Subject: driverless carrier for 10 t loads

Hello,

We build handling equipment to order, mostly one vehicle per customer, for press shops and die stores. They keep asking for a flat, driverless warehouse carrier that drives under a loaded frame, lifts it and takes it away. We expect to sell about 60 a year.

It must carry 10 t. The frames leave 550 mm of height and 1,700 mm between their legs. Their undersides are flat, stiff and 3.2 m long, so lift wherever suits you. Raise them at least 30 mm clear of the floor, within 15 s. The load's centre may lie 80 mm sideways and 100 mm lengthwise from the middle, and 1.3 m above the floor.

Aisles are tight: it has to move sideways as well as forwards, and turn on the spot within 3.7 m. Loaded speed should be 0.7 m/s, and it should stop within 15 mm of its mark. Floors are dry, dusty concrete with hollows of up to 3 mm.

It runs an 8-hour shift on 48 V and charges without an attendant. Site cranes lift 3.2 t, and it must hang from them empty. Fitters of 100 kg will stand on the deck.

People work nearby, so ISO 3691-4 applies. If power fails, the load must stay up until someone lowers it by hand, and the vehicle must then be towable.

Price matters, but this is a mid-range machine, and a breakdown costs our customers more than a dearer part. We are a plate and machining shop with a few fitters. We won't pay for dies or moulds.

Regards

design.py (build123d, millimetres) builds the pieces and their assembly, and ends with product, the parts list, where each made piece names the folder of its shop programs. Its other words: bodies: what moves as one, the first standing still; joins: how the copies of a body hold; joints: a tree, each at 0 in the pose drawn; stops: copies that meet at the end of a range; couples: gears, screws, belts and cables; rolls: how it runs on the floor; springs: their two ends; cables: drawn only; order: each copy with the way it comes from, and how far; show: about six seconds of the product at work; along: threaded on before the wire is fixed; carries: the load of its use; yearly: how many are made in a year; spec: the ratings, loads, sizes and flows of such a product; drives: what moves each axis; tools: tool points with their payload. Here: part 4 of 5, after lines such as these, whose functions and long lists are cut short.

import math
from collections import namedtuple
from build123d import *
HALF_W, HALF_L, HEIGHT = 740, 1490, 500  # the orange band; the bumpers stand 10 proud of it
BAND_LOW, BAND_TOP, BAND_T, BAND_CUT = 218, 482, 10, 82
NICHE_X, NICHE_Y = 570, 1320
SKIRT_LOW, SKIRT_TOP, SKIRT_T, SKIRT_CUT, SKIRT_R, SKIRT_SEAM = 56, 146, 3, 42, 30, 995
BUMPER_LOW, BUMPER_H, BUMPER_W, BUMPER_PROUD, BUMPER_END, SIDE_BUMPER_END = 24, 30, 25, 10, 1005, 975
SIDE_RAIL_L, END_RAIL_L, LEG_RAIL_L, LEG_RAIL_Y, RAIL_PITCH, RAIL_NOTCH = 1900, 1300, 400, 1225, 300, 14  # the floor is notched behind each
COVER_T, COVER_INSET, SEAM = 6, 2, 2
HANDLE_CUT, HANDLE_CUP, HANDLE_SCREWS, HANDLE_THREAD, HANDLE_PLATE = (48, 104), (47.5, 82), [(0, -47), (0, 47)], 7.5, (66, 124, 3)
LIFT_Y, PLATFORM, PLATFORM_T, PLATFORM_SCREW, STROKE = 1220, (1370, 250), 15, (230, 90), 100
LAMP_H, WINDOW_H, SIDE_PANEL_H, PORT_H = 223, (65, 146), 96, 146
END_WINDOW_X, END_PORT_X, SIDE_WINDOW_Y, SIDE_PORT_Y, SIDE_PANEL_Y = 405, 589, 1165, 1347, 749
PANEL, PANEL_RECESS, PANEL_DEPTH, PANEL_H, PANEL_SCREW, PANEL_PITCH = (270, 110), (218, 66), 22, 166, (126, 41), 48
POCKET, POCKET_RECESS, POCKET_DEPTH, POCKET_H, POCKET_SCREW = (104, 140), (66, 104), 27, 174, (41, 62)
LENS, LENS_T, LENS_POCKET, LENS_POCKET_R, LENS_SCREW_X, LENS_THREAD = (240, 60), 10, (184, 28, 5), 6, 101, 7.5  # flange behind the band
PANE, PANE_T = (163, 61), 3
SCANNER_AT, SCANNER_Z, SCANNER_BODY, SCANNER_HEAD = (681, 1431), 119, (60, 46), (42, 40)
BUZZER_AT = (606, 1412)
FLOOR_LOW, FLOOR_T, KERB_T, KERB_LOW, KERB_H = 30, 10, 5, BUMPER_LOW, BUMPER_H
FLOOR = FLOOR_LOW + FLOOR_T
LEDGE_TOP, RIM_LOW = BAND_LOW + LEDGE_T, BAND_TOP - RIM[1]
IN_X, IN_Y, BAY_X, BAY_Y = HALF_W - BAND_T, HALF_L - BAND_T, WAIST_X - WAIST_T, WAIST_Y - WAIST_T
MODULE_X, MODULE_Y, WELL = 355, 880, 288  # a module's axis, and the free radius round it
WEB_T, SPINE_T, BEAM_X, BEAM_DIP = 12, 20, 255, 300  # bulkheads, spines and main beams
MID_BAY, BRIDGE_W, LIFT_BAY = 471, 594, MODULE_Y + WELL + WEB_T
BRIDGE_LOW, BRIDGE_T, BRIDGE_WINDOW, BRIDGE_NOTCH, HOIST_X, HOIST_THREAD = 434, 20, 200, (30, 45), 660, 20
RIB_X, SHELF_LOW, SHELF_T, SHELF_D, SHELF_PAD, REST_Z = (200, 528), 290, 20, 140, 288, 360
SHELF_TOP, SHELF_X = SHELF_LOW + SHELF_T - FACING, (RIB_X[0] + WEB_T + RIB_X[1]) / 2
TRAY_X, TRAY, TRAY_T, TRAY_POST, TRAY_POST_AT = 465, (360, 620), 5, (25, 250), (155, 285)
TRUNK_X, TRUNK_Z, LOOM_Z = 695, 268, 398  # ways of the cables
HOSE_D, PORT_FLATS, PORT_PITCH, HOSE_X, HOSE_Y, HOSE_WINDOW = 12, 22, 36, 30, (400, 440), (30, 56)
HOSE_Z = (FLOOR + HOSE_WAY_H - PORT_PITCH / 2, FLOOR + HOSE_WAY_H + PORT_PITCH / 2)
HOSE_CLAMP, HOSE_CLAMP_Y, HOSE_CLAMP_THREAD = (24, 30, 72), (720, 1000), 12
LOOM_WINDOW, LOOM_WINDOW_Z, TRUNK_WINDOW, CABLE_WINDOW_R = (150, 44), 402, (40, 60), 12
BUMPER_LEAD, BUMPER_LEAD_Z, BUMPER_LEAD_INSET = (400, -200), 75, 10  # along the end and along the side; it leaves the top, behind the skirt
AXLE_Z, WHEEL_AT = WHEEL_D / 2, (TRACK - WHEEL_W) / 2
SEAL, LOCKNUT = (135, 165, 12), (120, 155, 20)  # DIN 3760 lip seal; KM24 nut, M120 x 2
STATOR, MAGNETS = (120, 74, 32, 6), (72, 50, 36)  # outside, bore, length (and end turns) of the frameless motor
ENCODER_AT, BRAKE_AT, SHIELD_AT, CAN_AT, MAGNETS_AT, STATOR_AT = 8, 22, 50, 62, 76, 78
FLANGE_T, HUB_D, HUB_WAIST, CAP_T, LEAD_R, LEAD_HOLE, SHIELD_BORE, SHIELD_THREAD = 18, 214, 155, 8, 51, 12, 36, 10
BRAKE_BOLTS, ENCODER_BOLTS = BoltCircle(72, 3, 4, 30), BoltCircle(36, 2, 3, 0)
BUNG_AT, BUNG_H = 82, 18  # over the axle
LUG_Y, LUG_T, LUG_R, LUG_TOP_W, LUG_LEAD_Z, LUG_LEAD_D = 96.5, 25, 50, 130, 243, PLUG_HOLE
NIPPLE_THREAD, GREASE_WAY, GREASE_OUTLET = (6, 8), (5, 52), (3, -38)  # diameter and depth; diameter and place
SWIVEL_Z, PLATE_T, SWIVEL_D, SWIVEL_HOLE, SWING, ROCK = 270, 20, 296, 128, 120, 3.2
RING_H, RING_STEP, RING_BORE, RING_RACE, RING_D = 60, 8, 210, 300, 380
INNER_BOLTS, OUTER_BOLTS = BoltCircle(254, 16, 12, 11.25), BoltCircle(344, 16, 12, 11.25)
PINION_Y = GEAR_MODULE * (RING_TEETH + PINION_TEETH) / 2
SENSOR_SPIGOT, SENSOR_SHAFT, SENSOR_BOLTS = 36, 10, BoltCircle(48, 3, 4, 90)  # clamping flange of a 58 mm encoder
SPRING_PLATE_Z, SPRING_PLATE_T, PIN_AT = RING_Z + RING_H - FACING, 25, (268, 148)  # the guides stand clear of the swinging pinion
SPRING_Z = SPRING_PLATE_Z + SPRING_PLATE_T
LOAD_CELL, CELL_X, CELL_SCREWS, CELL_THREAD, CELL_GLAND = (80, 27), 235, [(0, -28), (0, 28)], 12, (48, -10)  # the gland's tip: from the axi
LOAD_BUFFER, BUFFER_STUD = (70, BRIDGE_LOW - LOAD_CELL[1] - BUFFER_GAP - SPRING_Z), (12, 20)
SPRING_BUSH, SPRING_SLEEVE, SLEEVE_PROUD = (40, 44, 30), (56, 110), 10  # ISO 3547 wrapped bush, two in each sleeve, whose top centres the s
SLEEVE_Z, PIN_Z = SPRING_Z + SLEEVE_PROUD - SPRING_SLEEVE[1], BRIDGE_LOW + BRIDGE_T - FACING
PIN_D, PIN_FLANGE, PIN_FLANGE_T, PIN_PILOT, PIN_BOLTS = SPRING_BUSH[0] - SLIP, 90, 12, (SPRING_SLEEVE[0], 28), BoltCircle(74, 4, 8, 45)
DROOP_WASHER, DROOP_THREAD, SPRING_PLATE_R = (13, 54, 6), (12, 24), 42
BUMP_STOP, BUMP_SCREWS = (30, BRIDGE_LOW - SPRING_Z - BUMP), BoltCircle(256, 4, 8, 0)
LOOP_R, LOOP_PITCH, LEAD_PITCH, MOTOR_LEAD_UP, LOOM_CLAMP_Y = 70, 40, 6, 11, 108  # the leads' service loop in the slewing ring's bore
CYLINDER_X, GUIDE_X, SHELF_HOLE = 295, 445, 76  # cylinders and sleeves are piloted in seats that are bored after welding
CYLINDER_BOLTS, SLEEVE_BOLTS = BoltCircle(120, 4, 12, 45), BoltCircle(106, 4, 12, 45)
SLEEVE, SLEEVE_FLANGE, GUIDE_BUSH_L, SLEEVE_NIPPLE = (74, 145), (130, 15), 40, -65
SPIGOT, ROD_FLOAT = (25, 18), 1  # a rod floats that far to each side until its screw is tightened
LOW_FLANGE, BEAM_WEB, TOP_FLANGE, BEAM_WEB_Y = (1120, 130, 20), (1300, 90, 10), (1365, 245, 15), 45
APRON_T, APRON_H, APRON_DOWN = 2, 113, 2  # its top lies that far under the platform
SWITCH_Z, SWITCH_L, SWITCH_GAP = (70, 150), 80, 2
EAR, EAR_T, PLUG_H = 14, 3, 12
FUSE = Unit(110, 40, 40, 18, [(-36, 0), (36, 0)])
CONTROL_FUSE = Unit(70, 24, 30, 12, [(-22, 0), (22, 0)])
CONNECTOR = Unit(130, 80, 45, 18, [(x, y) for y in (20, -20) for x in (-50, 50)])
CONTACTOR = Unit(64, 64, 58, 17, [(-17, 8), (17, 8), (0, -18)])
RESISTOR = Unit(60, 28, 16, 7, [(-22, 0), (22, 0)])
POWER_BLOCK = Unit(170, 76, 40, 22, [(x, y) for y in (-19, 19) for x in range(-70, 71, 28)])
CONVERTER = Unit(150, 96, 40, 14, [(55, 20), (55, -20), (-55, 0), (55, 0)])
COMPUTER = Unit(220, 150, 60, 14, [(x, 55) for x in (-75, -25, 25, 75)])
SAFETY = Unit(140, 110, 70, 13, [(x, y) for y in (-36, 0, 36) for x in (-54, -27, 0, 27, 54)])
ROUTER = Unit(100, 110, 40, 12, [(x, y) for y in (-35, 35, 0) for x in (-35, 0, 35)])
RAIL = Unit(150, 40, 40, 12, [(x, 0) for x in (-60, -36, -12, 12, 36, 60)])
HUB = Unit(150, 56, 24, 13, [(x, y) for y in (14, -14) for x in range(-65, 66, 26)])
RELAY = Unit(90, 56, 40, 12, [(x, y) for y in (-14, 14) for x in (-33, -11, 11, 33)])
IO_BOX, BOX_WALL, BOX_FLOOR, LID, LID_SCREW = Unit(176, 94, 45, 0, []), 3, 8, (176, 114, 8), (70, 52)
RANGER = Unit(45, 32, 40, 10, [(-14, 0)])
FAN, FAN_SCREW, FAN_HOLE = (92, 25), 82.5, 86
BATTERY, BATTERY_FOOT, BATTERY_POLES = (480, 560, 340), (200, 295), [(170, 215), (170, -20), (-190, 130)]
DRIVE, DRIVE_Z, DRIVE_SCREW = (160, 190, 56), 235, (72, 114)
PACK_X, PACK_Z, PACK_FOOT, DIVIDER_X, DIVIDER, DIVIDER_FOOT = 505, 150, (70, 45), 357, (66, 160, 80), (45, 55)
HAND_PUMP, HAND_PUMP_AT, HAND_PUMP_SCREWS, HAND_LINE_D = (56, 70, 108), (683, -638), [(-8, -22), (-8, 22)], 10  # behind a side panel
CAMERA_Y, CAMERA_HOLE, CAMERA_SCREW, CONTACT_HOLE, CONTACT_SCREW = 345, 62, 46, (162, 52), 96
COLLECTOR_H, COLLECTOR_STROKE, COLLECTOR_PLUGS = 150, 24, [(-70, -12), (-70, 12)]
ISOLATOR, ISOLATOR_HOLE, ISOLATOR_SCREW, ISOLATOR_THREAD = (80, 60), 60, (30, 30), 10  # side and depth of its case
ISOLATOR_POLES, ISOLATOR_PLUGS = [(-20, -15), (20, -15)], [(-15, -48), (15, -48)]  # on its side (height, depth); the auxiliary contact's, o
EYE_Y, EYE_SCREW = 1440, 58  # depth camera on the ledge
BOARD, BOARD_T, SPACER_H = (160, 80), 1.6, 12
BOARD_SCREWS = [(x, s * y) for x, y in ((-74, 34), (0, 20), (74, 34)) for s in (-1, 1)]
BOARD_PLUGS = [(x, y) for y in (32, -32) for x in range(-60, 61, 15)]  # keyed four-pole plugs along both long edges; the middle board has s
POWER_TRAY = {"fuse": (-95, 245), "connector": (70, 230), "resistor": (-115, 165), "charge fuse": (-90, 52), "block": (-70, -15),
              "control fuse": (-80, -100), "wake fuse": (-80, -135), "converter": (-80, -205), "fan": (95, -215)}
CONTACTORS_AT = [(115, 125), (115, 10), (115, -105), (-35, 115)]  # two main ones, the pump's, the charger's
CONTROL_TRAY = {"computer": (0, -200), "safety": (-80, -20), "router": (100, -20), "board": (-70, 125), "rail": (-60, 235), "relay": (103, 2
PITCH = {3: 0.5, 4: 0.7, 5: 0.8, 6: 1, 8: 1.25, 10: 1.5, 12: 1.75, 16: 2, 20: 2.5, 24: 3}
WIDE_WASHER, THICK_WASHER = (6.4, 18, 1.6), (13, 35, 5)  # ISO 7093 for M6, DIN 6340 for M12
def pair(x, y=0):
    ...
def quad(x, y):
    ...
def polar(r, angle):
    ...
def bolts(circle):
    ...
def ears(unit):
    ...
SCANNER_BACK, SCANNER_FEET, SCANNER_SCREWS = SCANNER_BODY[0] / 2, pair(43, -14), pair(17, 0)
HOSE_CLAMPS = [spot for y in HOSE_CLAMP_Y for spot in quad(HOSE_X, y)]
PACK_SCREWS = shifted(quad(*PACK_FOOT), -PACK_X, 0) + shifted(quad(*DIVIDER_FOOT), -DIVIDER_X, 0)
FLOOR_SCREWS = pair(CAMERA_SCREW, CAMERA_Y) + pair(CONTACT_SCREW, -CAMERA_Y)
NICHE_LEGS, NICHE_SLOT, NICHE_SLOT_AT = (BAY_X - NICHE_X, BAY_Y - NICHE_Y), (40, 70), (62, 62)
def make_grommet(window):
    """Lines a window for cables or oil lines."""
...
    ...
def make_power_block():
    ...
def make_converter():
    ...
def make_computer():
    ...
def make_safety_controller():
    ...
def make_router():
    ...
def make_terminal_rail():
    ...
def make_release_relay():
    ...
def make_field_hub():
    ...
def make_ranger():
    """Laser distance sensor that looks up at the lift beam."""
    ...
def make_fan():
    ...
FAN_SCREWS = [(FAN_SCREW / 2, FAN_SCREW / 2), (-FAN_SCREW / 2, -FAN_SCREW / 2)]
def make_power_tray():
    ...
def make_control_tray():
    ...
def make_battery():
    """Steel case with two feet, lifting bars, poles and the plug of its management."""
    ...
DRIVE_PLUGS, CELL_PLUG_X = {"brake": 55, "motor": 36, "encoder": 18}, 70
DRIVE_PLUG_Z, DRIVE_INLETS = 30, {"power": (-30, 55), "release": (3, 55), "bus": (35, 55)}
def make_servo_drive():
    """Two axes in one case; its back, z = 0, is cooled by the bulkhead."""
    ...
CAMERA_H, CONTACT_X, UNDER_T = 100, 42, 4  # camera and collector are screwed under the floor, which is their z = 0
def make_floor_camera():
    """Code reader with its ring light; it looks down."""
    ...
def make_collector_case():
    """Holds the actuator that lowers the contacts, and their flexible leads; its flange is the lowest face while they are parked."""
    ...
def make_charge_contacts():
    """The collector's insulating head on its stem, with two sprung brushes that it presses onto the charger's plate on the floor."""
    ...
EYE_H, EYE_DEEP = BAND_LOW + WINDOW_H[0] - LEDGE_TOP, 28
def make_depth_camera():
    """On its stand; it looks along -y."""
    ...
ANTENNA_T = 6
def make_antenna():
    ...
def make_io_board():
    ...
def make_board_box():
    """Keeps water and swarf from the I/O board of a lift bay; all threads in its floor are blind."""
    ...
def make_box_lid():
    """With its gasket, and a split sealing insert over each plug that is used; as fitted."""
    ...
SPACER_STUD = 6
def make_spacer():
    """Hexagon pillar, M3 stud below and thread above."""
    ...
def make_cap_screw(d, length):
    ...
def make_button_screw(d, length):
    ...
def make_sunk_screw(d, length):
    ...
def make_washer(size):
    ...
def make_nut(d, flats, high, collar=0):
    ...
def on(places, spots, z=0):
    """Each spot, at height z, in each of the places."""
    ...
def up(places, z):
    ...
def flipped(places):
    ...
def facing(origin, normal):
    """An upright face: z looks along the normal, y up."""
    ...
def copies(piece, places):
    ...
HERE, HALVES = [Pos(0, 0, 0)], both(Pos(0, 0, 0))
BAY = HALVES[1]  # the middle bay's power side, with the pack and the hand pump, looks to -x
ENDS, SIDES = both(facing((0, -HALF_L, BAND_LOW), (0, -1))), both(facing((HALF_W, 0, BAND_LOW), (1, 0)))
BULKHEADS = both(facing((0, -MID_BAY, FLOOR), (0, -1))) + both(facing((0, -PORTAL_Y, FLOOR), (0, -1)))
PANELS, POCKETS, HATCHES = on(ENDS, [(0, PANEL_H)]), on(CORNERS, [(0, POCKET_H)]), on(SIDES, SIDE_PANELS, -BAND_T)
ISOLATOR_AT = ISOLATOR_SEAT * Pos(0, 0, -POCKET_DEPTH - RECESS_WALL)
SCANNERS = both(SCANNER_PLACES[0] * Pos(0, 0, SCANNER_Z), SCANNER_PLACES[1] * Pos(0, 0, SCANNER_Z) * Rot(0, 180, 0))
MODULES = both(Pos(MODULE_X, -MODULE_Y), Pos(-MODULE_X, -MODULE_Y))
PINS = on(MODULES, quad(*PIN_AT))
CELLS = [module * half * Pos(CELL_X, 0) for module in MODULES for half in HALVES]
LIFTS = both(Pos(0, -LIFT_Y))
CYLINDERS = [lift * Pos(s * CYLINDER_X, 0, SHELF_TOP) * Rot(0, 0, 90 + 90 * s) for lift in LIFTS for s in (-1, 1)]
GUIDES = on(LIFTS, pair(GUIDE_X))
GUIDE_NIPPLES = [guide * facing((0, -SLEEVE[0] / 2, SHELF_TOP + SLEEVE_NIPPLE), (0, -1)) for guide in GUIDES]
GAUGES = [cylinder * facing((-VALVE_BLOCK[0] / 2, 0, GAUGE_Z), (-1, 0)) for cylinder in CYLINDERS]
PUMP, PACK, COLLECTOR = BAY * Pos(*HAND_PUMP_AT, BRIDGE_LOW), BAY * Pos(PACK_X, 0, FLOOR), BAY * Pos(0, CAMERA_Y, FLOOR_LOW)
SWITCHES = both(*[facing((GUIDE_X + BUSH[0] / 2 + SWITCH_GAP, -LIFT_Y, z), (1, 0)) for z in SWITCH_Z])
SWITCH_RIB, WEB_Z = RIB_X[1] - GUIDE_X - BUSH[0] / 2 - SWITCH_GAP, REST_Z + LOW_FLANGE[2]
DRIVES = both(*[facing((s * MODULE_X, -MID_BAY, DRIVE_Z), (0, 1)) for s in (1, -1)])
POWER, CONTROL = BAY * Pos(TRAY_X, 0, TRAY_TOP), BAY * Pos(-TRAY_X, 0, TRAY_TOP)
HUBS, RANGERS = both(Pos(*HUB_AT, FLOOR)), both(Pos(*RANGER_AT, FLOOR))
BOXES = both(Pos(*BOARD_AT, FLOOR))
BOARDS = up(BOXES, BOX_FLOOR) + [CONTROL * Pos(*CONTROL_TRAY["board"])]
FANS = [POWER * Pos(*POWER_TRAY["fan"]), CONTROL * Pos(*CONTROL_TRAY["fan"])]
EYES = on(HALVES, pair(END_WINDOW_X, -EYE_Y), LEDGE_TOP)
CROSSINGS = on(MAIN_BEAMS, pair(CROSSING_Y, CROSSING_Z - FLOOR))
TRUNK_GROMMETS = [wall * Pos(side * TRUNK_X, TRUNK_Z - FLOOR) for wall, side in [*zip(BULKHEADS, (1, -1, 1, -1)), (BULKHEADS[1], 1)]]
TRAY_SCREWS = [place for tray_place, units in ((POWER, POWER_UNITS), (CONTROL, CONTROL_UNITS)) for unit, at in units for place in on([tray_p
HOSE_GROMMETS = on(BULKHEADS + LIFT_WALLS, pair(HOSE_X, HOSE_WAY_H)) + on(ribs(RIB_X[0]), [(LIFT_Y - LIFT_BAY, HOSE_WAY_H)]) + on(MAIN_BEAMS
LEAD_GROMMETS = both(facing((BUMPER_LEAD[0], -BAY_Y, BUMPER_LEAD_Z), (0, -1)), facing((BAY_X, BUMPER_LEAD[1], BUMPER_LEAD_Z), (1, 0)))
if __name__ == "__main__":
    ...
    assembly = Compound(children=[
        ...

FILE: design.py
        *copies(make_spring_sleeve(), up(PINS, SLEEVE_Z)),  # Spring sleeve
        *copies(make_spring_bush(), up(PINS, SLEEVE_Z + 1) + up(PINS, SLEEVE_Z + SPRING_SLEEVE[1] - SPRING_BUSH[2] - 1)),  # Spring bush
        *copies(make_loom_clamp(), on(MODULES, [(LOOP_R, LOOM_CLAMP_Y)], SPRING_Z)),  # Loom clamp
        *copies(make_cap_screw(5, 10), on(MODULES, LOOM_CLAMP_SCREWS, SPRING_Z + EAR_T)),  # Loom clamp screw
        *copies(make_bump_stop(), on(MODULES, bolts(BUMP_SCREWS), SPRING_Z)),  # Bump stop
        *copies(make_button_screw(8, 40), flipped(on(MODULES, bolts(BUMP_SCREWS), SPRING_PLATE_Z))),  # Bump stop screw
        *copies(make_suspension_spring(), up(PINS, SPRING_Z)),  # Suspension spring
        *copies(make_load_buffer(), up(CELLS, SPRING_Z)),  # Load buffer
        *copies(make_load_cell(), up(CELLS, BRIDGE_LOW)),  # Load cell
        *copies(make_cap_screw(8, 30), on(CELLS, CELL_SCREWS, BRIDGE_LOW + BRIDGE_T)),  # Load cell screw
        *copies(make_guide_pin(), up(PINS, PIN_Z)),  # Guide pin
        *copies(make_washer(DROOP_WASHER), flipped(up(PINS, PIN_Z - PIN_L))),  # Droop washer
        *copies(make_cap_screw(12, 25), flipped(up(PINS, PIN_Z - PIN_L - DROOP_WASHER[2]))),  # Droop screw
        *copies(make_cap_screw(8, 30), on(PINS, bolts(PIN_BOLTS), PIN_Z + PIN_FLANGE_T)),  # Guide pin screw

        *copies(make_cylinder_barrel(), CYLINDERS),  # Cylinder barrel
        *copies(make_cylinder_rod(), CYLINDERS),  # Cylinder rod
        *copies(make_cap_screw(12, 35), on(CYLINDERS, bolts(CYLINDER_BOLTS), HEAD_T)),  # Cylinder screw
        *copies(make_pressure_sensor(), GAUGES),  # Pressure sensor
        *copies(make_guide_sleeve(), up(GUIDES, SHELF_TOP)),  # Guide sleeve
        *copies(make_grease_nipple(), GUIDE_NIPPLES),  # Guide nipple
        *copies(make_cap_screw(12, 30), on(GUIDES, bolts(SLEEVE_BOLTS), SHELF_TOP + SLEEVE_FLANGE[1])),  # Sleeve screw
        *copies(make_guide_bush(), up(GUIDES, SHELF_TOP + SLEEVE_FLANGE[1]) + flipped(up(GUIDES, SHELF_TOP - SLEEVE[1]))),  # Guide bush
        *copies(make_guide_post(), up(GUIDES, REST_Z)),  # Guide post
        *copies(make_low_flange(), up(LIFTS, REST_Z)),  # Low flange
        *copies(make_beam_web(), [lift * facing((0, s * BEAM_WEB_Y, WEB_Z), (0, s)) for lift in LIFTS for s in (1, -1)]),  # Beam web
        *copies(make_top_flange(), up(LIFTS, WEB_Z + BEAM_WEB[1])),  # Top flange
        *copies(make_apron(), [lift * half * Pos(0, 0, HEIGHT - PLATFORM_T - APRON_DOWN - APRON_H) for lift in LIFTS for half in HALVES]),  # Apron
        *copies(make_washer(THICK_WASHER), on(LIFTS, pair(CYLINDER_X), WEB_Z)),  # Beam washer
        *copies(make_cap_screw(12, 25), on(LIFTS, pair(CYLINDER_X), WEB_Z + THICK_WASHER[2])),  # Beam screw
        *copies(make_platform(), up(LIFTS, HEIGHT - PLATFORM_T)),  # Platform
        *copies(make_load_bar(), up(LIFTS, HEIGHT)),  # Load bar
        *copies(make_sunk_screw(12, 30), on(LIFTS, quad(*PLATFORM_SCREW), HEIGHT)),  # Platform screw
        *copies(make_limit_switch(), SWITCHES),  # Limit switch
        *copies(make_nut(12, 18, 6), up(SWITCHES, SWITCH_RIB + WEB_T) + flipped(up(SWITCHES, SWITCH_RIB))),  # Limit switch nut
        *copies(make_ranger(), RANGERS),  # Lift sensor
        *copies(make_power_pack(), [PACK]),  # Power pack
        *copies(make_flow_divider(), [BAY * Pos(DIVIDER_X, 0, FLOOR)]),  # Flow divider
        *copies(make_hand_pump(), [PUMP]),  # Hand pump
        *copies(make_cap_screw(8, 35), on([PUMP], HAND_PUMP_SCREWS, BRIDGE_T)),  # Hand pump screw
        *copies(make_cap_screw(8, 20), on(HERE, PACK_SCREWS, FLOOR + 10)),  # Pack screw
        *copies(make_grommet(HOSE_WINDOW), HOSE_GROMMETS),  # Hose grommet
        *copies(make_hose_clamp(), on(HERE, HOSE_CLAMPS, FLOOR)),  # Hose clamp
        *copies(make_button_screw(6, 20), flipped(on(HERE, HOSE_CLAMPS, FLOOR_LOW))),  # Hose clamp screw

        *copies(make_battery(), up([BAY], FLOOR)),  # Battery
        *copies(make_cap_screw(10, 16), on(HERE, quad(*BATTERY_FOOT), FLOOR + 6)),  # Battery screw
        *copies(make_servo_drive(), DRIVES),  # Servo drive
        *copies(make_cap_screw(6, 16), on(DRIVES, quad(*DRIVE_SCREW), 5)),  # Drive screw
        *copies(make_grommet(LOOM_WINDOW), on(BULKHEADS[:2], pair(MODULE_X, LOOM_WINDOW_Z - FLOOR)) + CROSSINGS),  # Loom grommet
        *copies(make_grommet(TRUNK_WINDOW), TRUNK_GROMMETS),  # Trunk grommet
        *copies(make_lead_grommet(), LEAD_GROMMETS),  # Lead grommet
        *copies(make_power_tray(), up([POWER], -TRAY_T)),  # Power tray
        *copies(make_control_tray(), up([CONTROL], -TRAY_T)),  # Control tray
        *copies(make_cap_screw(6, 16), on([POWER, CONTROL], quad(*TRAY_POST_AT))),  # Tray screw
        *copies(make_fuse(), on([POWER], [POWER_TRAY["fuse"]])),  # Fuse
        *copies(make_fuse(), on([POWER], [POWER_TRAY["charge fuse"]])),  # Charge fuse
        *copies(make_control_fuse(), on([POWER], [POWER_TRAY["control fuse"], POWER_TRAY["wake fuse"]])),  # Control fuse
        *copies(make_battery_connector(), on([POWER], [POWER_TRAY["connector"]])),  # Battery connector
        *copies(make_contactor(), on([POWER], CONTACTORS_AT)),  # Contactor
        *copies(make_resistor(), on([POWER], [POWER_TRAY["resistor"]])),  # Precharge resistor
        *copies(make_power_block(), on([POWER], [POWER_TRAY["block"]])),  # Power block
        *copies(make_converter(), on([POWER], [POWER_TRAY["converter"]])),  # Converter
        *copies(make_computer(), on([CONTROL], [CONTROL_TRAY["computer"]])),  # Computer
        *copies(make_safety_controller(), on([CONTROL], [CONTROL_TRAY["safety"]])),  # Safety controller
        *copies(make_router(), on([CONTROL], [CONTROL_TRAY["router"]])),  # Router
        *copies(make_terminal_rail(), on([CONTROL], [CONTROL_TRAY["rail"]])),  # Terminal rail
        *copies(make_release_relay(), on([CONTROL], [CONTROL_TRAY["relay"]])),  # Release relay
        *copies(make_cap_screw(5, 8), TRAY_SCREWS),  # Unit screw
        *copies(make_fan(), FANS),  # Fan
        *copies(make_cap_screw(4, 30), on(FANS, FAN_SCREWS, FAN[1])),  # Fan screw
        *copies(make_spacer(), on(BOARDS, BOARD_SCREWS)),  # Spacer
        *copies(make_io_board(), up(BOARDS, SPACER_H)),  # IO board
        *copies(make_cap_screw(3, 8), on(BOARDS, BOARD_SCREWS, SPACER_H + BOARD_T)),  # Board screw
        *copies(make_board_box(), BOXES),  # Board box
        *copies(make_box_lid(), up(BOXES, IO_BOX.height)),  # Box lid
        *copies(make_cap_screw(4, 16), on(BOXES, quad(*LID_SCREW), IO_BOX.height + LID[2])),  # Lid screw
        *copies(make_field_hub(), HUBS),  # Field hub
        *copies(make_depth_camera(), EYES),  # Depth camera
        *copies(make_cap_screw(5, 10), on(HUBS, ears(HUB), EAR_T) + on(RANGERS, ears(RANGER), EAR_T) + on(BOXES, ears(IO_BOX), EAR_T) + on(EYES, pair(EYE_SCREW), EAR_T)),  # Sensor screw
        *copies(make_floor_camera(), [Pos(0, CAMERA_Y, FLOOR_LOW)]),  # Floor camera
        *copies(make_collector_case(), [COLLECTOR]),  # Collector case
        *copies(make_charge_contacts(), [COLLECTOR]),  # Charge contacts
        *copies(make_sunk_screw(6, 12), flipped(on(HERE, FLOOR_SCREWS, FLOOR_LOW - UNDER_T))),  # Floor screw
        *copies(make_antenna(), [end * Pos(-x, WINDOW_H[1], -BAND_T - PANE_T - ANTENNA_T) for end, (x, _) in zip(ENDS, pair(END_WINDOW_X))]),  # Antenna
    ])

# ---------------------------------------------------------------- cables and oil lines
BLACK, RED, ORANGE_LEAD, GREY, GREEN, VIOLET = "black rubber", "red plastic", "orange plastic", "grey plastic", "green plastic", "violet plastic"
STEEL_TUBE = "zinc steel"


def point(place, x=0, y=0, z=0):
    return tuple(round(v, 3) for v in (place * Pos(x, y, z)).position)


def way(place, x=0, y=0, z=1):
    return [round(b - a, 3) for a, b in zip(point(place), point(place, x, y, z))]


def rounded_run(d, *corners):
    """Straight runs between corners, each rounded to a little over three diameters. A corner is a point on the frame, or (body, point)."""
    bodies, points = zip(*[c if isinstance(c[0], str) else ("frame", c) for c in corners])
    points = [Vector(*p) for p in points]
    runs = [(b - a).normalized() for a, b in zip(points, points[1:])]
    through = [(bodies[0], points[0], runs[0])]
    for body, p, before, after in zip(bodies[1:], points[1:], runs, runs[1:]):
        back = 3.2 * d * math.tan(math.radians(before.get_angle(after)) / 2)
        through += [(body, p - before * back, before), (body, p + after * back, after)] if back > 0.1 else [(body, p, after)]
    return through + [(bodies[-1], points[-1], runs[-1])]


def laid(d, finish, through):
    return {"d": d, "finish": finish, "through": [[body, [round(v, 2) for v in p], [round(v, 3) for v in run]] for body, p, run in through]}


def cable(d, finish, *corners):
    return laid(d, finish, rounded_run(d, *corners))


def arch(d, finish, start, end, z=None, via=()):
    """Up from one plug, across at height z, and down into another."""
    z = z or max(start[2], end[2]) + 3.2 * d + 2
    return cable(d, finish, start, *[(*p[:2], z) for p in (start, *via, end)], end)


def across(d, finish, start, end, y, z):
    """From one tray to the other, in its own lane through the windows of the main beams."""
    return arch(d, finish, start, end, z, [(start[0], y), (end[0], y)])


def plug(place, unit, k):
    return point(place, *unit.plugs[k], unit.height + PLUG_H)


def board_plug(board, k):
    return point(board, *BOARD_PLUGS[k], SPACER_H + BOARD_T)


def module_cables(i):
    """From the servo drive through the clamp on the spring plate, about twice round the slewing ring's bore, and down into the axle housing.
    The loop, 500 to 1000 long, takes the swivel's 120 degrees either way by closing and opening, so that no lead is twisted or pulled."""
    module, drive_y, lanes = MODULES[i], MODULE_Y - MID_BAY + DRIVE_PLUG_Z, loom_lanes()
    carriage, swivel, axle = (f"{body} {i + 1}" for body in ("carriage", "swivel", "axle"))

    def at(body, *spot):
        return body, point(module, *spot)

    def down(lane, finish, x, spot, *rest):
        r, z, d = lane
        sweep = 480 + (-math.degrees(math.atan2(spot[1], spot[0])) - 120) % 360 - 2.5 * d  # clockwise, till it is abreast of its place in the bung
        steps = math.ceil(sweep / 60)
        turns = [sweep * k / steps for k in range(1, steps + 1)]
        coil = [(Vector(*polar(r, -a), z - LOOP_PITCH * a / 360), Vector(*polar(r, -a - 90), -LOOP_PITCH / math.tau).normalized()) for a in turns]
        last, heading = coil.pop()
        corner = last + heading * 4.5 * d
        over = (*spot, corner.Z - 1.25 * math.dist(spot, (corner.X, corner.Y)))
        feed = rounded_run(d, at("frame", x, drive_y, DRIVE_Z + DRIVE[1] / 2 + PLUG_H), at("frame", x, drive_y, z), at("frame", x, drive_y - 70, z),
                           at(carriage, r, LOOM_CLAMP_Y + 40, z), at(carriage, r, 0, z))
        loop = [(*at(carriage if a < sweep / 2 else swivel, *p), way(module, *run)) for a, (p, run) in zip(turns, coil)]
        return laid(d, finish, feed + loop + rounded_run(d, at(swivel, *last), at(swivel, *corner), at(swivel, *over), *rest))

    found = [down(lanes[2], GREEN, 0, (0, 40), at(swivel, 0, 40, LUG_LEAD_Z), at(swivel, 0, PINION_Y - SENSOR_PLUG, LUG_LEAD_Z))]
    for s, motor_lane in zip((-1, 1), lanes[5:]):
        (motor, _), (brake, _), (encoder, _) = axle_leads(s)
        bung = AXLE_Z + BUNG_AT + BUNG_H
        found += [down(motor_lane, ORANGE_LEAD, s * DRIVE_PLUGS["motor"], motor, at(axle, *motor, bung), at(axle, *motor, AXLE_Z + LEAD_R), at(axle, s * (STATOR_AT - STATOR[3]), 0, AXLE_Z + LEAD_R)),
                  down(lanes[2 + 2 * s], BLACK, s * DRIVE_PLUGS["brake"], brake, at(axle, *brake, bung), at(axle, *brake, AXLE_Z + BRAKE_LEAD[1])),
                  down(lanes[2 + s], GREEN, s * DRIVE_PLUGS["encoder"], encoder, at(axle, *encoder, bung), at(axle, *encoder, AXLE_Z + ENCODER_LEAD[1]))]
        x, gland, cell_z = s * CELL_PLUG_X, CELL_X - CELL_GLAND[0], BRIDGE_LOW + CELL_GLAND[1]
        corners = [(x, drive_y, DRIVE_Z + DRIVE[1] / 2 + PLUG_H), (x, drive_y, LOOM_WINDOW_Z), (x, drive_y - 70, LOOM_WINDOW_Z), (s * (gland - 20), 220, cell_z), (s * (gland - 20), 0, cell_z), (s * gland, 0, cell_z)]
        found.append(cable(4, "yellow plastic", *[point(module, *p) for p in corners]))
    return found


def end_cables(e):
    """In a lift bay: stop buttons, scanners, cameras, pressure sensors and bumper to the field hub; lamps, buttons and sensors to the I/O board."""
    half, hub, board = HALVES[e], (lambda k: plug(HUBS[0], HUB, k)), (lambda k: board_plug(BOARDS[0], k))

    def drop(d, finish, start, z, x, *rest):
        """Up to its own height and along the end to x; None stands for the run's own y or z."""
        rest = [(p[0], start[1] if p[1] is None else p[1], z if p[2] is None else p[2]) for p in rest]
        return cable(d, finish, *[point(half, *p) for p in (start, (*start[:2], z), (x, start[1], z), *rest)])

    lamp_z, port_z, lamp_back, sonar_back = BAND_LOW + LAMP_H, BAND_LOW + PORT_H, LENS_T + BOARD_T, SONAR_L
    diagonal, lead_y = HALF_L - HALF_W, -NICHE_Y - NICHE_SLOT_AT[0] + 8
    found = []
    for k, s in enumerate((-1, 1)):
        stop, scanner = point(POCKETS[1 - k], z=LEGEND_T - POCKET_DEPTH - FITTING_L), point(SCANNERS[1 - k], y=-SCANNER_BACK - SCANNER_PLUG)
        stop_x, side_x = s * (-hub(0)[1] - diagonal), s * (IN_X - 39)
        found += [drop(5, "yellow plastic", hub(5 * k), 300, stop_x, (stop_x, None, stop[2]), stop),
                  drop(6, GREEN, hub(1 + 3 * k), 240, s * 470, (s * 470, None, SCANNER_Z), (s * 500, lead_y, SCANNER_Z), (s * (-lead_y - diagonal), lead_y, SCANNER_Z), scanner),
                  drop(5, GREEN, hub(7 + 3 * k), LEDGE_TOP + EYE_H, s * END_WINDOW_X, (s * END_WINDOW_X, -EYE_Y, None)),
                  drop(4, GREY, board(4 + 2 * k), 240, side_x, (side_x, -SIDE_WINDOW_Y, None), (side_x, -SIDE_WINDOW_Y, lamp_z), (s * (IN_X - lamp_back), -SIDE_WINDOW_Y, lamp_z)),
                  drop(4, GREY, board(5 + 2 * k), 258, side_x, (side_x, None, port_z), (s * (IN_X - sonar_back), 3 - SIDE_PORT_Y, port_z)),
                  drop(4, GREY, board(10 + 2 * k), 266, s * END_WINDOW_X, (s * END_WINDOW_X, None, lamp_z), (s * END_WINDOW_X, lamp_back - IN_Y, lamp_z)),
                  drop(4, GREY, board(11 + 2 * k), 258, s * END_PORT_X, (s * END_PORT_X, None, port_z), (s * END_PORT_X, sonar_back - IN_Y, port_z))]
        tail, x = point(SWITCHES[k], z=SWITCH_L), 590 + 10 * k
        found.append(drop(4, GREY, board(14 + k), 244 + 6 * k, x, (x, -1285, None), (x, -1285, tail[2]), (x, *tail[1:]), tail))
        tail = point(GAUGES[k], z=GAUGE[1])
        x = tail[0] + s * 18
        found.append(drop(4, "yellow plastic", hub(2 + k), 228, x, (x, None, tail[2]), (x, *tail[1:]), tail))
    for k, (x, _) in enumerate(PANEL_FITTINGS):
        tail = point(PANELS[0], x, 0, -PANEL_DEPTH - FITTING_L)
        found.append(drop(4, GREY, board(k), 326 - 8 * k, x, (x, -1385, None), (x, -1385, tail[2]), tail))
    for x, _ in PANEL_FITTINGS[:2]:  # the cords of the sockets' caps
        cord = [(x, 0, 0), (x, 0, 12), (x - 4, -68, 12), (x + 10, -68, 8), (x + 10, -20, 8), (x + 10, -20, -PANEL_DEPTH)]
        found.append(cable(1.5, "#505050 plastic", *[point(PANELS[e], *p) for p in cord]))
    buzzer = (BUZZER_AT[0], -BUZZER_AT[1])
    found += [drop(5, "yellow plastic", hub(11), 236, BUMPER_LEAD[0], (BUMPER_LEAD[0], None, BUMPER_LEAD_Z),
                   *[(BUMPER_LEAD[0], BUMPER_LEAD_INSET - HALF_L, z) for z in (BUMPER_LEAD_Z, BUMPER_LOW + BUMPER_H)]),
              drop(4, GREY, board(16), 236, 450, (450, None, 85), (490, lead_y - 14, 85), (582, lead_y - 14, 85), (*buzzer, 85), (*buzzer, SKIRT_TOP - 9)),
              arch(4, GREY, board_plug(BOARDS[e], 8), plug(RANGERS[e], RANGER, 0), 130)]
    return found


def on_tray(tray_place, layout, name, unit):
    return lambda k: plug(tray_place * Pos(*layout[name]), unit, k)


fuse, control_fuse, connector = (on_tray(POWER, POWER_TRAY, *unit) for unit in (("fuse", FUSE), ("control fuse", CONTROL_FUSE), ("connector", CONNECTOR)))
resistor, block, converter = (on_tray(POWER, POWER_TRAY, *unit) for unit in (("resistor", RESISTOR), ("block", POWER_BLOCK), ("converter", CONVERTER)))
charge_fuse, wake_fuse = (on_tray(POWER, POWER_TRAY, *unit) for unit in (("charge fuse", FUSE), ("wake fuse", CONTROL_FUSE)))
computer, safety, router, rail, relay = (on_tray(CONTROL, CONTROL_TRAY, *unit) for unit in (("computer", COMPUTER), ("safety", SAFETY), ("router", ROUTER), ("rail", RAIL), ("relay", RELAY)))
PLUS, MINUS, MANAGEMENT = [point(BAY, *pole, FLOOR + BATTERY[2] + PLUG_H) for pole in BATTERY_POLES]
TRAY_EDGE = TRAY_X + TRAY[0] / 2 + 16


def contactor(n, k):
    return plug(POWER * Pos(*CONTACTORS_AT[n]), CONTACTOR, k)


def middle_board(k):
    return board_plug(BOARDS[2], k)


def supply_cables():
    """Battery, isolator, charger, converter, pump motor and servo drives."""
    charge = [point(COLLECTOR, x, 0, COLLECTOR_H + PLUG_H) for x, _ in pair(CONTACT_X)]
    low, high = (point(ISOLATOR_AT, ISOLATOR[0] / 2 + PLUG_H, *pole) for pole in ISOLATOR_POLES)
    found = [arch(17, RED, PLUS, fuse(0)), cable(17, RED, fuse(1), (*fuse(1)[:2], 404), (-470, -300, 404), (low[0], -300, low[2]), low),
             cable(17, RED, high, (high[0], -150, high[2]), (*connector(1)[:2], high[2]), connector(1)),
             arch(17, RED, connector(0), contactor(0, 1)), arch(17, RED, contactor(0, 0), contactor(1, 1)),
             arch(17, RED, contactor(1, 0), block(10)), arch(17, BLACK, MINUS, connector(3), 455), arch(17, BLACK, connector(2), block(5), 436),
             arch(4, RED, contactor(1, 1), resistor(1), 385), arch(4, RED, resistor(0), block(11)),
             arch(12, RED, charge[1], contactor(3, 0), 409, [(-296, -CAMERA_Y), (-296, contactor(3, 0)[1])]),
             arch(12, RED, contactor(3, 1), charge_fuse(0)), arch(12, RED, charge_fuse(1), contactor(0, 1), 442),
             arch(8, RED, contactor(3, 0), wake_fuse(0), 455), arch(8, RED, wake_fuse(1), converter(3)),
             arch(12, BLACK, charge[0], block(8), 409, [(-80, -322), (-280, -322), (-280, -80)]), arch(12, RED, block(4), contactor(2, 0)),
             arch(8, RED, contactor(0, 1), control_fuse(1), 450), arch(8, RED, control_fuse(0), converter(0)), arch(8, BLACK, block(2), converter(1), 386),
             across(8, BLACK, converter(2), rail(5), 324, 412)]
    for start, (x, z), finish in zip((block(3), contactor(2, 1)), PACK_POLES, (BLACK, RED)):
        pole = point(PACK, x, -PACK_BLOCK[1] / 2 - PACK_MOTOR[1] - PLUG_H, z)
        found.append(cable(12, finish, start, (*start[:2], 410), (pole[0], 350, 410), (pole[0], 350, pole[2]), pole))
    for drive, source in zip(DRIVES, map(block, (6, 7, 1, 0))):
        socket = point(drive, *DRIVE_INLETS["power"], DRIVE[2] + PLUG_H)
        s, (x, z) = math.copysign(1, socket[1]), (-295, 428) if socket[0] > 0 else (-372, 404)
        found.append(cable(16, ORANGE_LEAD, socket, *[(socket[0], s * 348, height) for height in (socket[2], z)], (x, s * (348 if socket[0] > 0 else 260), z), (x, s * 110, z), (*source[:2], z), source))
    return found


def signal_cables():
    """24 V and signals within the middle bay."""
    board, fans = middle_board, [point(fan, 41, -28, FAN[1]) for fan in FANS]
    aux_in, aux_out = (point(ISOLATOR_AT, x, ISOLATOR[0] / 2 + PLUG_H, z) for x, z in ISOLATOR_PLUGS[::-1])
    command, rescue = (point(COLLECTOR, *spot, COLLECTOR_H + PLUG_H) for spot in COLLECTOR_PLUGS)
    found = [arch(6, BLACK, rail(0), computer(0), 400), arch(6, BLACK, rail(1), safety(10)), arch(6, BLACK, rail(2), router(3)), arch(6, BLACK, rail(3), board(0)),
             arch(6, GREEN, computer(1), router(0), 400), arch(6, VIOLET, computer(2), safety(4)), arch(6, VIOLET, safety(12), board(9)), arch(6, VIOLET, MANAGEMENT, board(8), 420),
             arch(4, GREY, relay(2), safety(1), 400),
             arch(6, GREEN, (0, CAMERA_Y, FLOOR_LOW + CAMERA_H), router(2), 406, [(290, CAMERA_Y), (290, 120)]),
             across(4, GREY, safety(9), contactor(0, 2), 406, 436), across(4, GREY, safety(8), contactor(1, 2), 414, 424), across(4, GREY, safety(5), contactor(2, 2), -406, 430),
             cable(4, GREY, board(16), (*board(16)[:2], 436), (board(16)[0], -390, 436), (-630, -390, 436), (-630, -90, 436), (*aux_in[:2], 464), aux_in),
             arch(4, GREY, aux_out, contactor(3, 2), 464),
             across(3, GREY, board(5), fans[0], -398, 424), arch(3, GREY, board(6), fans[1], 345),
             arch(4, GREY, command, board(3), 430, [(board(3)[0], command[1])]), arch(4, RED, rescue, relay(6), 406, [(relay(6)[0], rescue[1])])]
    for y, source, lane, low, z in zip(COIL_Y, (board(15), board(13)), (-422, -414), (318, 324), (424, 418)):
        coil = point(PACK, COIL_R, y, PACK_Z - FLOOR + 90)
        under_isolator = [(-TRAY_EDGE, coil[1], low), (-TRUNK_X, coil[1], low), (-TRUNK_X, lane, low)]
        found.append(cable(5, GREY, coil, (-TRAY_EDGE, *coil[1:]), *under_isolator, (-TRUNK_X, lane, z), (source[0], lane, z), (*source[:2], z), source))
    for inlet, d, finish, sources, lane, z in (("bus", 6, VIOLET, map(safety, (13, 14, 3, 2)), 374, 406), ("release", 5, RED, map(relay, (4, 5, 1, 0)), 382, 414)):
        for drive, source in zip(DRIVES, sources):
            socket = point(drive, *DRIVE_INLETS[inlet], DRIVE[2] + PLUG_H)
            y = math.copysign(lane - math.copysign(4, socket[0]), socket[1])
            found.append(cable(d, finish, socket, (socket[0], y, socket[2]), (socket[0], y, z), (source[0], y, z), (*source[:2], z), source))
    for s, source, detour in ((-1, safety(7), [(-TRAY_EDGE, 395, 420), (safety(7)[0], 395, 420)]), (1, safety(6), [])):
        lead = (s * (HALF_W - BUMPER_LEAD_INSET), s * BUMPER_LEAD[1], BUMPER_LEAD_Z)
        found.append(cable(5, "yellow plastic", (*lead[:2], BUMPER_LOW + BUMPER_H), lead, (s * TRAY_EDGE, *lead[1:]), (s * TRAY_EDGE, lead[1], 420), *detour, (*source[:2], 420), source))
    return found


def trunk_cables(e):
    """Along one ledge to an end: the field hub's safe bus and its Ethernet, I/O board, antenna, the white button's own lead to the battery's management,
    and the service socket's to the release relay."""
    s, found = (-1, 1)[e], []

    def trunk(d, finish, source, high, lane, y, *rest, via=()):
        """lane: its place in the bulkheads' windows; it turns in at y."""
        x, z, rise = TRUNK_X + lane[0], TRUNK_Z + lane[1], s * (365 + lane[1])
        return cable(d, finish, source, (*source[:2], high), *via, (x, rise, high), (x, rise, z), (x, y, z), (rest[0][0], y, z), *rest)

    for d, finish, source, high, dz, end in ((10, "yellow plastic", safety((11, 0)[e]), 425, 0, plug(HUBS[e], HUB, 6)), (7, VIOLET, middle_board((1, 17)[e]), 412, -16, board_plug(BOARDS[e], 9)),
                                             (6, GREEN, router((5, 6)[e]), 435, 16, plug(HUBS[e], HUB, 8))):
        found.append(trunk(d, finish, source, high, (-11, dz), end[1], end))
    window = point(ENDS[e], -s * END_WINDOW_X, WINDOW_H[1], -BAND_T - PANE_T - ANTENNA_T)
    socket, button = (point(PANELS[e], x, -4, -PANEL_DEPTH - FITTING_L) for x, _ in PANEL_FITTINGS[1:3])
    for d, finish, source, via, high, dz, end in ((4, BLACK, router((4, 1)[e]), [], 442, 14, window), (4, BLACK, MANAGEMENT, [(330, MANAGEMENT[1] + s * 20, 450)], 450, 0, button),
                                                  (6, RED, relay((7, 3)[e]), [], 458, -14, socket)):
        y = s * (BAY_Y - 12)
        found.append(trunk(d, finish, source, high, (8, dz), y, (end[0], y, end[2]), end, via=via))
    return found


def oil_lines():
    """Two from the pack to the divider, two from there along each side of a spine to each cylinder, and two to the hand pump."""
    found = []
    for y, z in PACK_PORTS:
        outlet = point(PACK, PACK_PORT_X, y, z)
        found.append(cable(HOSE_D, STEEL_TUBE, outlet, (-DIVIDER_X, *outlet[1:]), (-DIVIDER_X, outlet[1], FLOOR + DIVIDER[2] + PLUG_H)))
    for port, y, side in zip(DIVIDER_PORT_X, HOSE_Y, (-1, 1)):
        plan = [(DIVIDER_X + port, DIVIDER[1] / 2 + PLUG_H), (DIVIDER_X + port, y), (side * HOSE_X, y), (side * HOSE_X, LIFT_Y), (side * (CYLINDER_X - PORT_REACH), LIFT_Y)]
        found += [cable(HOSE_D, STEEL_TUBE, *[point(BAY, u, s * v, z) for u, v in plan]) for s in (-1, 1) for z in HOSE_Z]
    for at_pump, at_pack, z, x in zip(HAND_PUMP_PORTS, HAND_PORTS, (TRUNK_Z + 12, TRUNK_Z - 14), (-615, -630)):
        start, end = point(PUMP, *at_pump, -HAND_PUMP[2] - PLUG_H), point(PACK, -PACK_PORT_X, *at_pack)
        found.append(cable(HAND_LINE_D, STEEL_TUBE, start, (*start[:2], z), (-TRUNK_X, 0, z), (x, 0, z), (x, *end[1:]), end))
    return found


# ---------------------------------------------------------------- pieces
ORANGE, SKIRT_GREY, DECK_GREY, DARK, ZINC, SMOKED = "#ff7f3c paint", "#484848 paint", "#707070 paint", "#2e2e2e paint", "zinc steel", "#505050 plastic"
S355, S235 = "structural steel S355", "mild steel S235"


def made(material, finish, *names):
    return {name: {"folder": name.lower().replace(" ", "_"), "material": material, "finish": finish} for name in names}


def bought(what, grams, finish, material="steel", **more):
    return {"bought": what, "grams": grams, "finish": finish, "material": material, **more}


def standard(sizes):
    return {name: {"bought": size} for size, names in sizes.items() for name in names.split(", ")}


def threads(d, spots, z0, z1, male=False, pitch=None):
    return [{"male": male, "d": d, "pitch": pitch or PITCH[d], "from": [*spot, z0], "to": [*spot, z1]} for spot in spots]


MIDDLE = [(0, 0)]
FITTING = threads(FITTING_THREAD, MIDDLE, 0, -16, True, 1)
MOTOR_NAME, REDUCER_NAME = "frameless servo motor 120 x 32, 48 V 1.5 kW, 4.8 N m at 3000 rpm", "planetary reducer 100, two stages, 50:1, 210 N m, 420 N m peak"
BRAKE_NAME, ENCODER_NAME = "spring-applied brake 5 N m, 24 V 20 W", "hollow-shaft safety encoder 44, two channels, PL d, 17 bit, 5 V"
RING_NAME, SENSOR_NAME = "sealed four-point slewing ring bearing 210 x 400 x 60, 98 teeth of module 4", "absolute multi-turn safety encoder 58 with keyed shaft, two channels, PL d, 24 V"
COLLECTOR_NAME = "lowering charge collector, two poles, 150 A, stroke 24, with self-locking actuator 24 V 12 W and parked switch"
ISOLATOR_NAME = "rotary battery isolator switch 80 V 400 A (1000 A for 10 s), with detent, auxiliary contact and padlockable knob"
TYRE_NAME = "press-on tyre 250 x 120, a quarter of a millimetre tight on a hub of 214, cast polyurethane of 93 Shore A on a steel band, 2400 kg"
TAPER_NAME, CYLINDER_NAME = "tapered roller bearing 32924, 120 x 165 x 29", "double-acting hydraulic cylinder 63/40 x 100, 160 bar, with counterbalance valve, G3/8"
PIECES = {
    **made(S355, ORANGE, "Base plate", "Inner bulkhead", "Outer bulkhead", "Lift wall", "Lift tie", "Spine", "Main beam", "Bridge", "Inner rib", "Outer rib", "Lift shelf", "Band side", "Band switch side", "Band end", "Band corner", "Tow block"),
    **made(S235, ORANGE, "Waist side", "Waist end", "Niche wall", "Ledge side", "Ledge end", "Panel backing", "Rim side", "Rim end", "Cross bar", "Seam bar", "Kerb side", "Kerb end", "Skirt bracket", "Tray post"),
    **made("aluminium 5052-H32", DECK_GREY, "Middle cover", "Outer cover"), **made(S235, DECK_GREY, "End strip", "Filler strip", "Side panel"), **made(S355, DECK_GREY, "Platform", "Load bar"),
    **made("steel DC01", SKIRT_GREY, "Side skirt", "End skirt", "Skirt top", "Niche cover"), **made(S235, SKIRT_GREY, "Scanner bracket"), **made("steel DC01", DARK, "Apron"),
    **made("PC", "#383838 plastic", "End lens", "End window"), **made("PC", SMOKED, "Side lens"), **made("acrylic", SMOKED, "Side window"),
    **made("aluminium 6061-T6", DARK, "Control panel", "Stop pocket", "Isolator pocket"), **made("aluminium 6061-T6", "aluminium", "End shield"),
    **made(S355, DARK, "Axle housing", "Fork lug", "Swivel plate", "Stop post", "Spring plate", "Spring sleeve", "Low flange", "Beam web", "Top flange"),
    **made("steel C45", "blackened steel", "Rotor shaft", "Drive cap", "Guide sleeve"),
    **made("alloy steel 42CrMo4", "blackened steel", "Trunnion", "Guide pin", "Guide post"),
    **made("ductile iron", "cast iron", "Wheel hub", "Spindle"), **made("acetal (POM)", "white plastic", "Pinion"),
    **made("phosphor bronze", "bronze", "Rocker bush", "Guide bush"), **made("spring steel", DARK, "Suspension spring"),
    **made(S235, ZINC, "Power tray", "Control tray", "Handle plate", "Bump stop"), **made("FR4", "green plastic", "IO board", "Lamp board"),
    # Every screw of the modules, lifts and battery goes in with medium threadlocker; cap screws from M8 up are of grade 10.9.
    **standard({"ISO10642 M5x10": "Rail screw", "ISO10642 M6x12": "Floor screw", "ISO10642 M6x16": "Cover screw", "ISO10642 M12x30": "Platform screw", "ISO4026 M4x8": "Pinion screw",
                "ISO7380 M4x8": "Side panel screw, Niche cover screw", "ISO7380 M4x10": "Handle screw", "ISO7380 M4x12": "Pocket screw, Isolator pocket screw",
                "ISO7380 M5x10": "Isolator screw", "ISO7380 M5x12": "Control panel screw", "ISO7380 M5x16": "Bracket screw",
                "ISO7380 M6x12": "End skirt screw, Side skirt screw", "ISO7380 M6x20": "Hose clamp screw", "ISO7380 M8x40": "Bump stop screw", "ISO7380 M10x25": "Wheel screw",
                "ISO4762 M3x8": "Lamp screw, Board screw", "ISO4762 M3x20": "Encoder screw", "ISO4762 M4x12": "Scanner screw, Swivel encoder screw", "ISO4762 M4x16": "Lid screw", "ISO4762 M4x20": "Shield screw",
                "ISO4762 M4x30": "Fan screw", "ISO4762 M4x40": "Brake screw", "ISO4762 M5x8": "Unit screw", "ISO4762 M5x10": "Sensor screw, Loom clamp screw", "ISO4762 M5x100": "Reducer screw",
                "ISO4762 M6x16": "Tray screw, Drive screw", "ISO4762 M8x20": "Pack screw", "ISO4762 M8x25": "Trunnion screw", "ISO4762 M8x30": "Guide pin screw, Load cell screw",
                "ISO4762 M8x35": "Hand pump screw", "ISO4762 M10x16": "Battery screw", "ISO4762 M10x25": "Spindle screw",
                "ISO4762 M12x25": "Beam screw, Droop screw", "ISO4762 M12x30": "Sleeve screw", "ISO4762 M12x35": "Cylinder screw", "ISO4762 M12x45": "Outer ring screw",
                "ISO4762 M12x55": "Inner ring screw", "ISO4762 M16x20": "Stop screw", "ISO4035 M12x1": "Limit switch nut",
                "ISO2338 10x24": "Reducer dowel, Carrier dowel, Inner ring dowel, Outer ring dowel",
                "BEARING 6004": "Motor bearing inner, Motor bearing outer"}),
    "Stator": bought(MOTOR_NAME, 1700, "copper"), "Magnet rotor": bought(MOTOR_NAME, 560, "steel"),
    "Brake": bought(BRAKE_NAME, 950, "blackened steel", threads=threads(3, bolts(ENCODER_BOLTS), 0, 8)), "Brake disc": bought(BRAKE_NAME, 110, "grey plastic"),
    "Motor encoder": bought(ENCODER_NAME, 30, "black plastic", "PBT-GF30"), "Encoder disc": bought(ENCODER_NAME, 15, "steel"),
    "Reducer ring": bought(REDUCER_NAME, 2300, "steel"), "Reducer sun": bought(REDUCER_NAME, 160, "steel"),
    "Reducer carrier": bought(REDUCER_NAME, 2200, "blackened steel"),
    "Hub bearing cone": bought(TAPER_NAME, 1250, "steel"), "Hub bearing cup": bought(TAPER_NAME, 550, "steel"),
    "Tread": bought(TYRE_NAME, 1470, "#c8781e plastic", "TPU"), "Tyre band": bought(TYRE_NAME, 2600, "steel"),
    "Hub seal": bought("radial lip seal DIN 3760 135 x 165 x 12, NBR", 95, BLACK, "rubber NBR"),
    "Locknut": bought("bearing locknut KM24, M120 x 2, self-locking", 1050, "steel", threads=threads(LOCKNUT[0], MIDDLE, 0, LOCKNUT[2], pitch=2)),
    "Buffer": bought("rubber buffer 40 x 40 with M8 stud", 75, BLACK, "rubber NR", threads=threads(8, MIDDLE, 0, PLATE_T, True)),
    "Slewing ring inner": bought(RING_NAME, 13800, "blackened steel"),
    "Slewing ring outer": bought(RING_NAME, 17200, "blackened steel", threads=threads(12, bolts(OUTER_BOLTS), RING_H, RING_H - 24)),
    "Swivel encoder": bought(SENSOR_NAME, 260, "aluminium", "aluminium", threads=threads(4, bolts(SENSOR_BOLTS), 0, -8)), "Swivel encoder shaft": bought(SENSOR_NAME, 60, "steel"),
    "Load buffer": bought("polyurethane buffer 70 x 32, 90 Shore A, 3.5 kN/mm, with M12 stud", 260, "#c8781e plastic", "TPU", threads=threads(BUFFER_STUD[0], MIDDLE, 0, -BUFFER_STUD[1], True)),
    "Load cell": bought("compression load cell 80 x 27, 30 kN, two bridges with amplifiers, PL d, 24 V", 850, "steel", "stainless steel 420", threads=threads(8, CELL_SCREWS, 0, -CELL_THREAD)),
    "Spring bush": bought("wrapped plain bush ISO 3547 40 x 44 x 30, steel-backed, PTFE-lined", 58, "grey plastic"),
    "Droop washer": bought("hardened shaft-end washer 13 x 54 x 6", 100, "blackened steel"),
    "Loom clamp": bought("split clamp block for seven leads", 45, "black plastic", "PA6"),
    "Cylinder barrel": bought(CYLINDER_NAME, 5600, DARK, threads=[{"male": False, "d": GAUGE_THREAD[0], "pitch": 1.5, "from": [-VALVE_BLOCK[0] / 2, 0, GAUGE_Z],
                                                                   "to": [GAUGE_THREAD[1] + 2 - VALVE_BLOCK[0] / 2, 0, GAUGE_Z]}]),
    "Pressure sensor": bought("two-channel pressure sensor 250 bar, 24 V, M14 x 1.5", 90, "steel", "stainless steel 316", threads=threads(GAUGE_THREAD[0], MIDDLE, 0, -GAUGE_THREAD[1], True, 1.5)),
    "Cylinder rod": bought(CYLINDER_NAME, 2900, "chrome", threads=threads(12, MIDDLE, REST_Z - SHELF_TOP + SPIGOT[1], REST_Z - SHELF_TOP + SPIGOT[1] - 26)),
    "Beam washer": bought("hardened thick washer DIN 6340 M12, 13 x 35 x 5", 32, "blackened steel"),
    **{name: bought("grease nipple DIN 71412 M6", 3, ZINC, threads=threads(NIPPLE_THREAD[0], MIDDLE, 0, 2.5 - NIPPLE_THREAD[1], True)) for name in ("Grease nipple", "Guide nipple")},
    "Wave washer": bought("wave spring washer for bearing 6004, 35 x 41.5, free height 3", 4, "blackened steel", "spring steel"),
    "Cable bung": bought("split sealing insert for six cables in a bore of 76", 85, BLACK, "rubber EPDM"),
    "Hose grommet": bought("edge grommet 30 x 56 for 12 mm plate", 11, BLACK, "rubber EPDM"),
    "Hose clamp": bought("split clamp block for two 12 mm tubes", 120, "aluminium", "aluminium", threads=threads(6, MIDDLE, 0, HOSE_CLAMP_THREAD)),
    "Lead grommet": bought("split grommet for a hole of 20 in 6 mm plate and a lead of 5", 4, BLACK, "rubber EPDM"),
    "Skirt washer": bought("wide washer ISO 7093 M6", 3, ZINC),
    "Loom grommet": bought("edge grommet 150 x 44 for 12 mm plate", 22, BLACK, "rubber EPDM"), "Trunk grommet": bought("edge grommet 40 x 60 for 12 mm plate", 12, BLACK, "rubber EPDM"),
    "Power pack": bought("hydraulic power pack 48 V 2.2 kW, 7.5 L/min, 140 bar, 4 L tank, with relief, shuttle and 4/3 valve, coils 24 V 19 W", 24000, DARK),
    "Hand pump": bought("hydraulic hand pump 12 cm3 a stroke, 140 bar, with check and release valve, for a loose lever", 2600, "red paint", threads=threads(8, HAND_PUMP_SCREWS, 0, -18)),
    "Flow divider": bought("four-section gear flow divider with levelling reliefs and return gallery, G3/8", 6000, "aluminium", "aluminium"),
    "Limit switch": bought("inductive proximity switch M12 x 1, range 4, 24 V", 30, "chrome", "brass", threads=threads(12, MIDDLE, 0, SWITCH_L - 4, True, 1)),
    "Lift sensor": bought("laser distance sensor 24 V 1 W", 70, "blue plastic", "ABS"),
    "Battery": bought("LiFePO4 battery 48 V (16 cells, 15.4 kWh) 300 Ah, 300 A (600 A for 10 s), with BMS protection, thermistors and wake input", 170000, "#24508c paint"),
    "Servo drive": bought("dual servo drive 48 V, 2 x 40 A (80 A peak), CANopen Safety, PL d: safe stop 1, safe torque off, safe speed, direction and position, "
                          "two safe analogue inputs, brake outputs with a passive release inlet", 2200, "aluminium", "aluminium"),
    "Isolator case": bought(ISOLATOR_NAME, 650, "black plastic", "PBT-GF30", threads=threads(5, quad(*ISOLATOR_SCREW), 0, -ISOLATOR_THREAD)),
    "Isolator knob": bought(ISOLATOR_NAME, 40, "red plastic", "PA6"),
    "Fuse": bought("fuse 315 A 80 V in its holder", 250, "black plastic", "PBT-GF30"), "Charge fuse": bought("fuse 200 A 80 V in its holder", 250, "black plastic", "PBT-GF30"),
    "Control fuse": bought("fuse 16 A 80 V in its holder", 60, "black plastic", "PBT-GF30"),
    "Battery connector": bought("two-pole battery connector DIN 43589, 320 A, with pull bow", 900, "black plastic", "PA6"),
    "Contactor": bought("sealed DC contactor 400 A, coil 24 V 2 W", 430, "black plastic", "PBT-GF30"), "Precharge resistor": bought("resistor 22 ohm 50 W", 45, "gold", "aluminium"),
    "Power block": bought("two-pole distribution block 400 A with branch fuses", 900, "grey plastic", "PBT-GF30"),
    "Converter": bought("DC-DC converter 48 V to 24 V 20 A, two inputs with blocking diodes", 900, "aluminium", "aluminium"),

    "Computer": bought("fanless navigation and motion computer with inertial sensor, 24 V 40 W", 2100, DARK, "aluminium"),
    "Safety controller": bought("safety controller PL e with safe motion monitor, 24 V 8 W", 700, "yellow plastic", "PC"), "Router": bought("Gigabit Ethernet switch with WLAN radio, 24 V 8 W", 450, "blue plastic", "aluminium"),
    "Terminal rail": bought("fused terminal rail 24 V 20 A", 200, "grey plastic", "PA6"), "Fan": bought("fan 92 x 25 with finger guards, 24 V 3 W", 110, "black plastic", "PBT-GF30"),
    "Field hub": bought("field hub 24 V 4 W, Gigabit Ethernet switch and two-channel safe inputs, M12", 380, "yellow plastic", "PBT-GF30"),
    "Release relay": bought("brake release relay 24 V 10 A, two inlets, five fused outlets and a monitoring contact", 220, "grey plastic", "PA6"),
    "Board box": bought("flanged box 176 x 94 x 45, IP65", 620, "aluminium", "aluminium", threads=threads(3, BOARD_SCREWS, BOX_FLOOR, 1) + threads(4, quad(*LID_SCREW), IO_BOX.height, IO_BOX.height - LID[2])),
    "Box lid": bought("gasketed lid 176 x 114 with split cable entries, IP65", 190, "black plastic", "PA6-GF30"),
    "Spacer": bought("hexagon spacer M3 x 12, male and female", 3, "brass", "brass", threads=threads(3, MIDDLE, 0, -SPACER_STUD, True) + threads(3, MIDDLE, SPACER_H, SPACER_H - 8)),
    "Floor camera": bought("floor code camera with ring light, 24 V 6 W", 350, "black plastic", "aluminium"), "Depth camera": bought("depth camera on its stand, 24 V 4 W", 160, "black plastic", "aluminium"),
    "Collector case": bought(COLLECTOR_NAME, 1900, "black plastic", "PBT-GF30"), "Charge contacts": bought(COLLECTOR_NAME, 700, "copper", "PBT-GF30"),
    "Antenna": bought("flat WLAN antenna, self-adhesive", 25, "black plastic", "ABS"),
    "Scanner": bought("safety laser scanner 270 degrees with switched field sets, 24 V 4 W, fixed lead with M12 plug", 250, "#303030 plastic", "aluminium",
                      threads=[{"male": False, "d": 4, "pitch": 0.7, "from": [x, -SCANNER_BACK, 0], "to": [x, 8 - SCANNER_BACK, 0]} for x, _ in SCANNER_SCREWS]),
    "Sonar": bought("ultrasonic sensor 24 V 1 W in its holder", 45, "black plastic", "ABS"),
    "Buzzer": bought("warning sounder 24 V 1 W, M22 x 1", 50, "#403838 plastic", "ABS", threads=threads(FITTING_THREAD, MIDDLE, 0, -9, True, 1)),
    "Stop button": bought("emergency stop button 22 mm, two opening contacts, 24 V", 60, "red plastic", "PA6", threads=FITTING),
    "Legend ring": bought("yellow legend ring 60 for a stop button", 5, "yellow plastic", "PC"),
    "Start button": bought("lit push button 22 mm, white, 24 V", 35, "white plastic", "PA6", threads=FITTING),
    "Reset button": bought("lit push button 22 mm, blue, 24 V", 35, "#2828e6 plastic", "PA6", threads=FITTING),
    "Socket": bought("panel socket 22 mm with screw cap, for hand control and service", 55, "#787878 paint", "zinc", threads=FITTING),
    **{name: bought("panel nut M22 x 1", 8, "brass", "brass", threads=threads(FITTING_THREAD, MIDDLE, 0, 5, pitch=1)) for name in ("Panel nut", "Stop button nut")},
    "Handle": bought("flush pull 110 x 58, screwed from behind", 230, "#606060 paint", "zinc", threads=threads(4, HANDLE_SCREWS, -COVER_T, HANDLE_THREAD - COVER_T)),
    **{name: bought(f"C-rail 24 x 9 for a safety edge, {length} long", round(0.3 * length), "aluminium", "aluminium")
       for name, length in (("Side rail", SIDE_RAIL_L), ("End rail", END_RAIL_L), ("Leg rail", LEG_RAIL_L))},
    "End bumper": bought("safety edge 25 x 30 with clip foot, formed, two-channel switch", 1300, "#484848 plastic", "rubber EPDM"),
    "Side bumper": bought("safety edge 25 x 30 with clip foot, straight, two-channel switch", 1000, BLACK, "rubber EPDM"),
}


# ---------------------------------------------------------------- bodies, joints and joins
def one(name, k=0):
    return f"{name}-{k + 1}"


def some(name, count, k=0):
    """The k-th lot of that many copies."""
    return [one(name, k * count + n) for n in range(count)]


def lots(k, **counts):
    return [copy for name, count in counts.items() for copy in some(name.replace("_", " "), count, k)]


def joined(how, first, *others):
    return [[first, other, how] for other in others]


BODIES, JOINTS, STOPS, COUPLES, SPRINGS, JOINS = {"frame": ["Base plate-1"]}, [], [], [], [], []
BAND_SIDES = ["Band side-1", "Band switch side-1"]
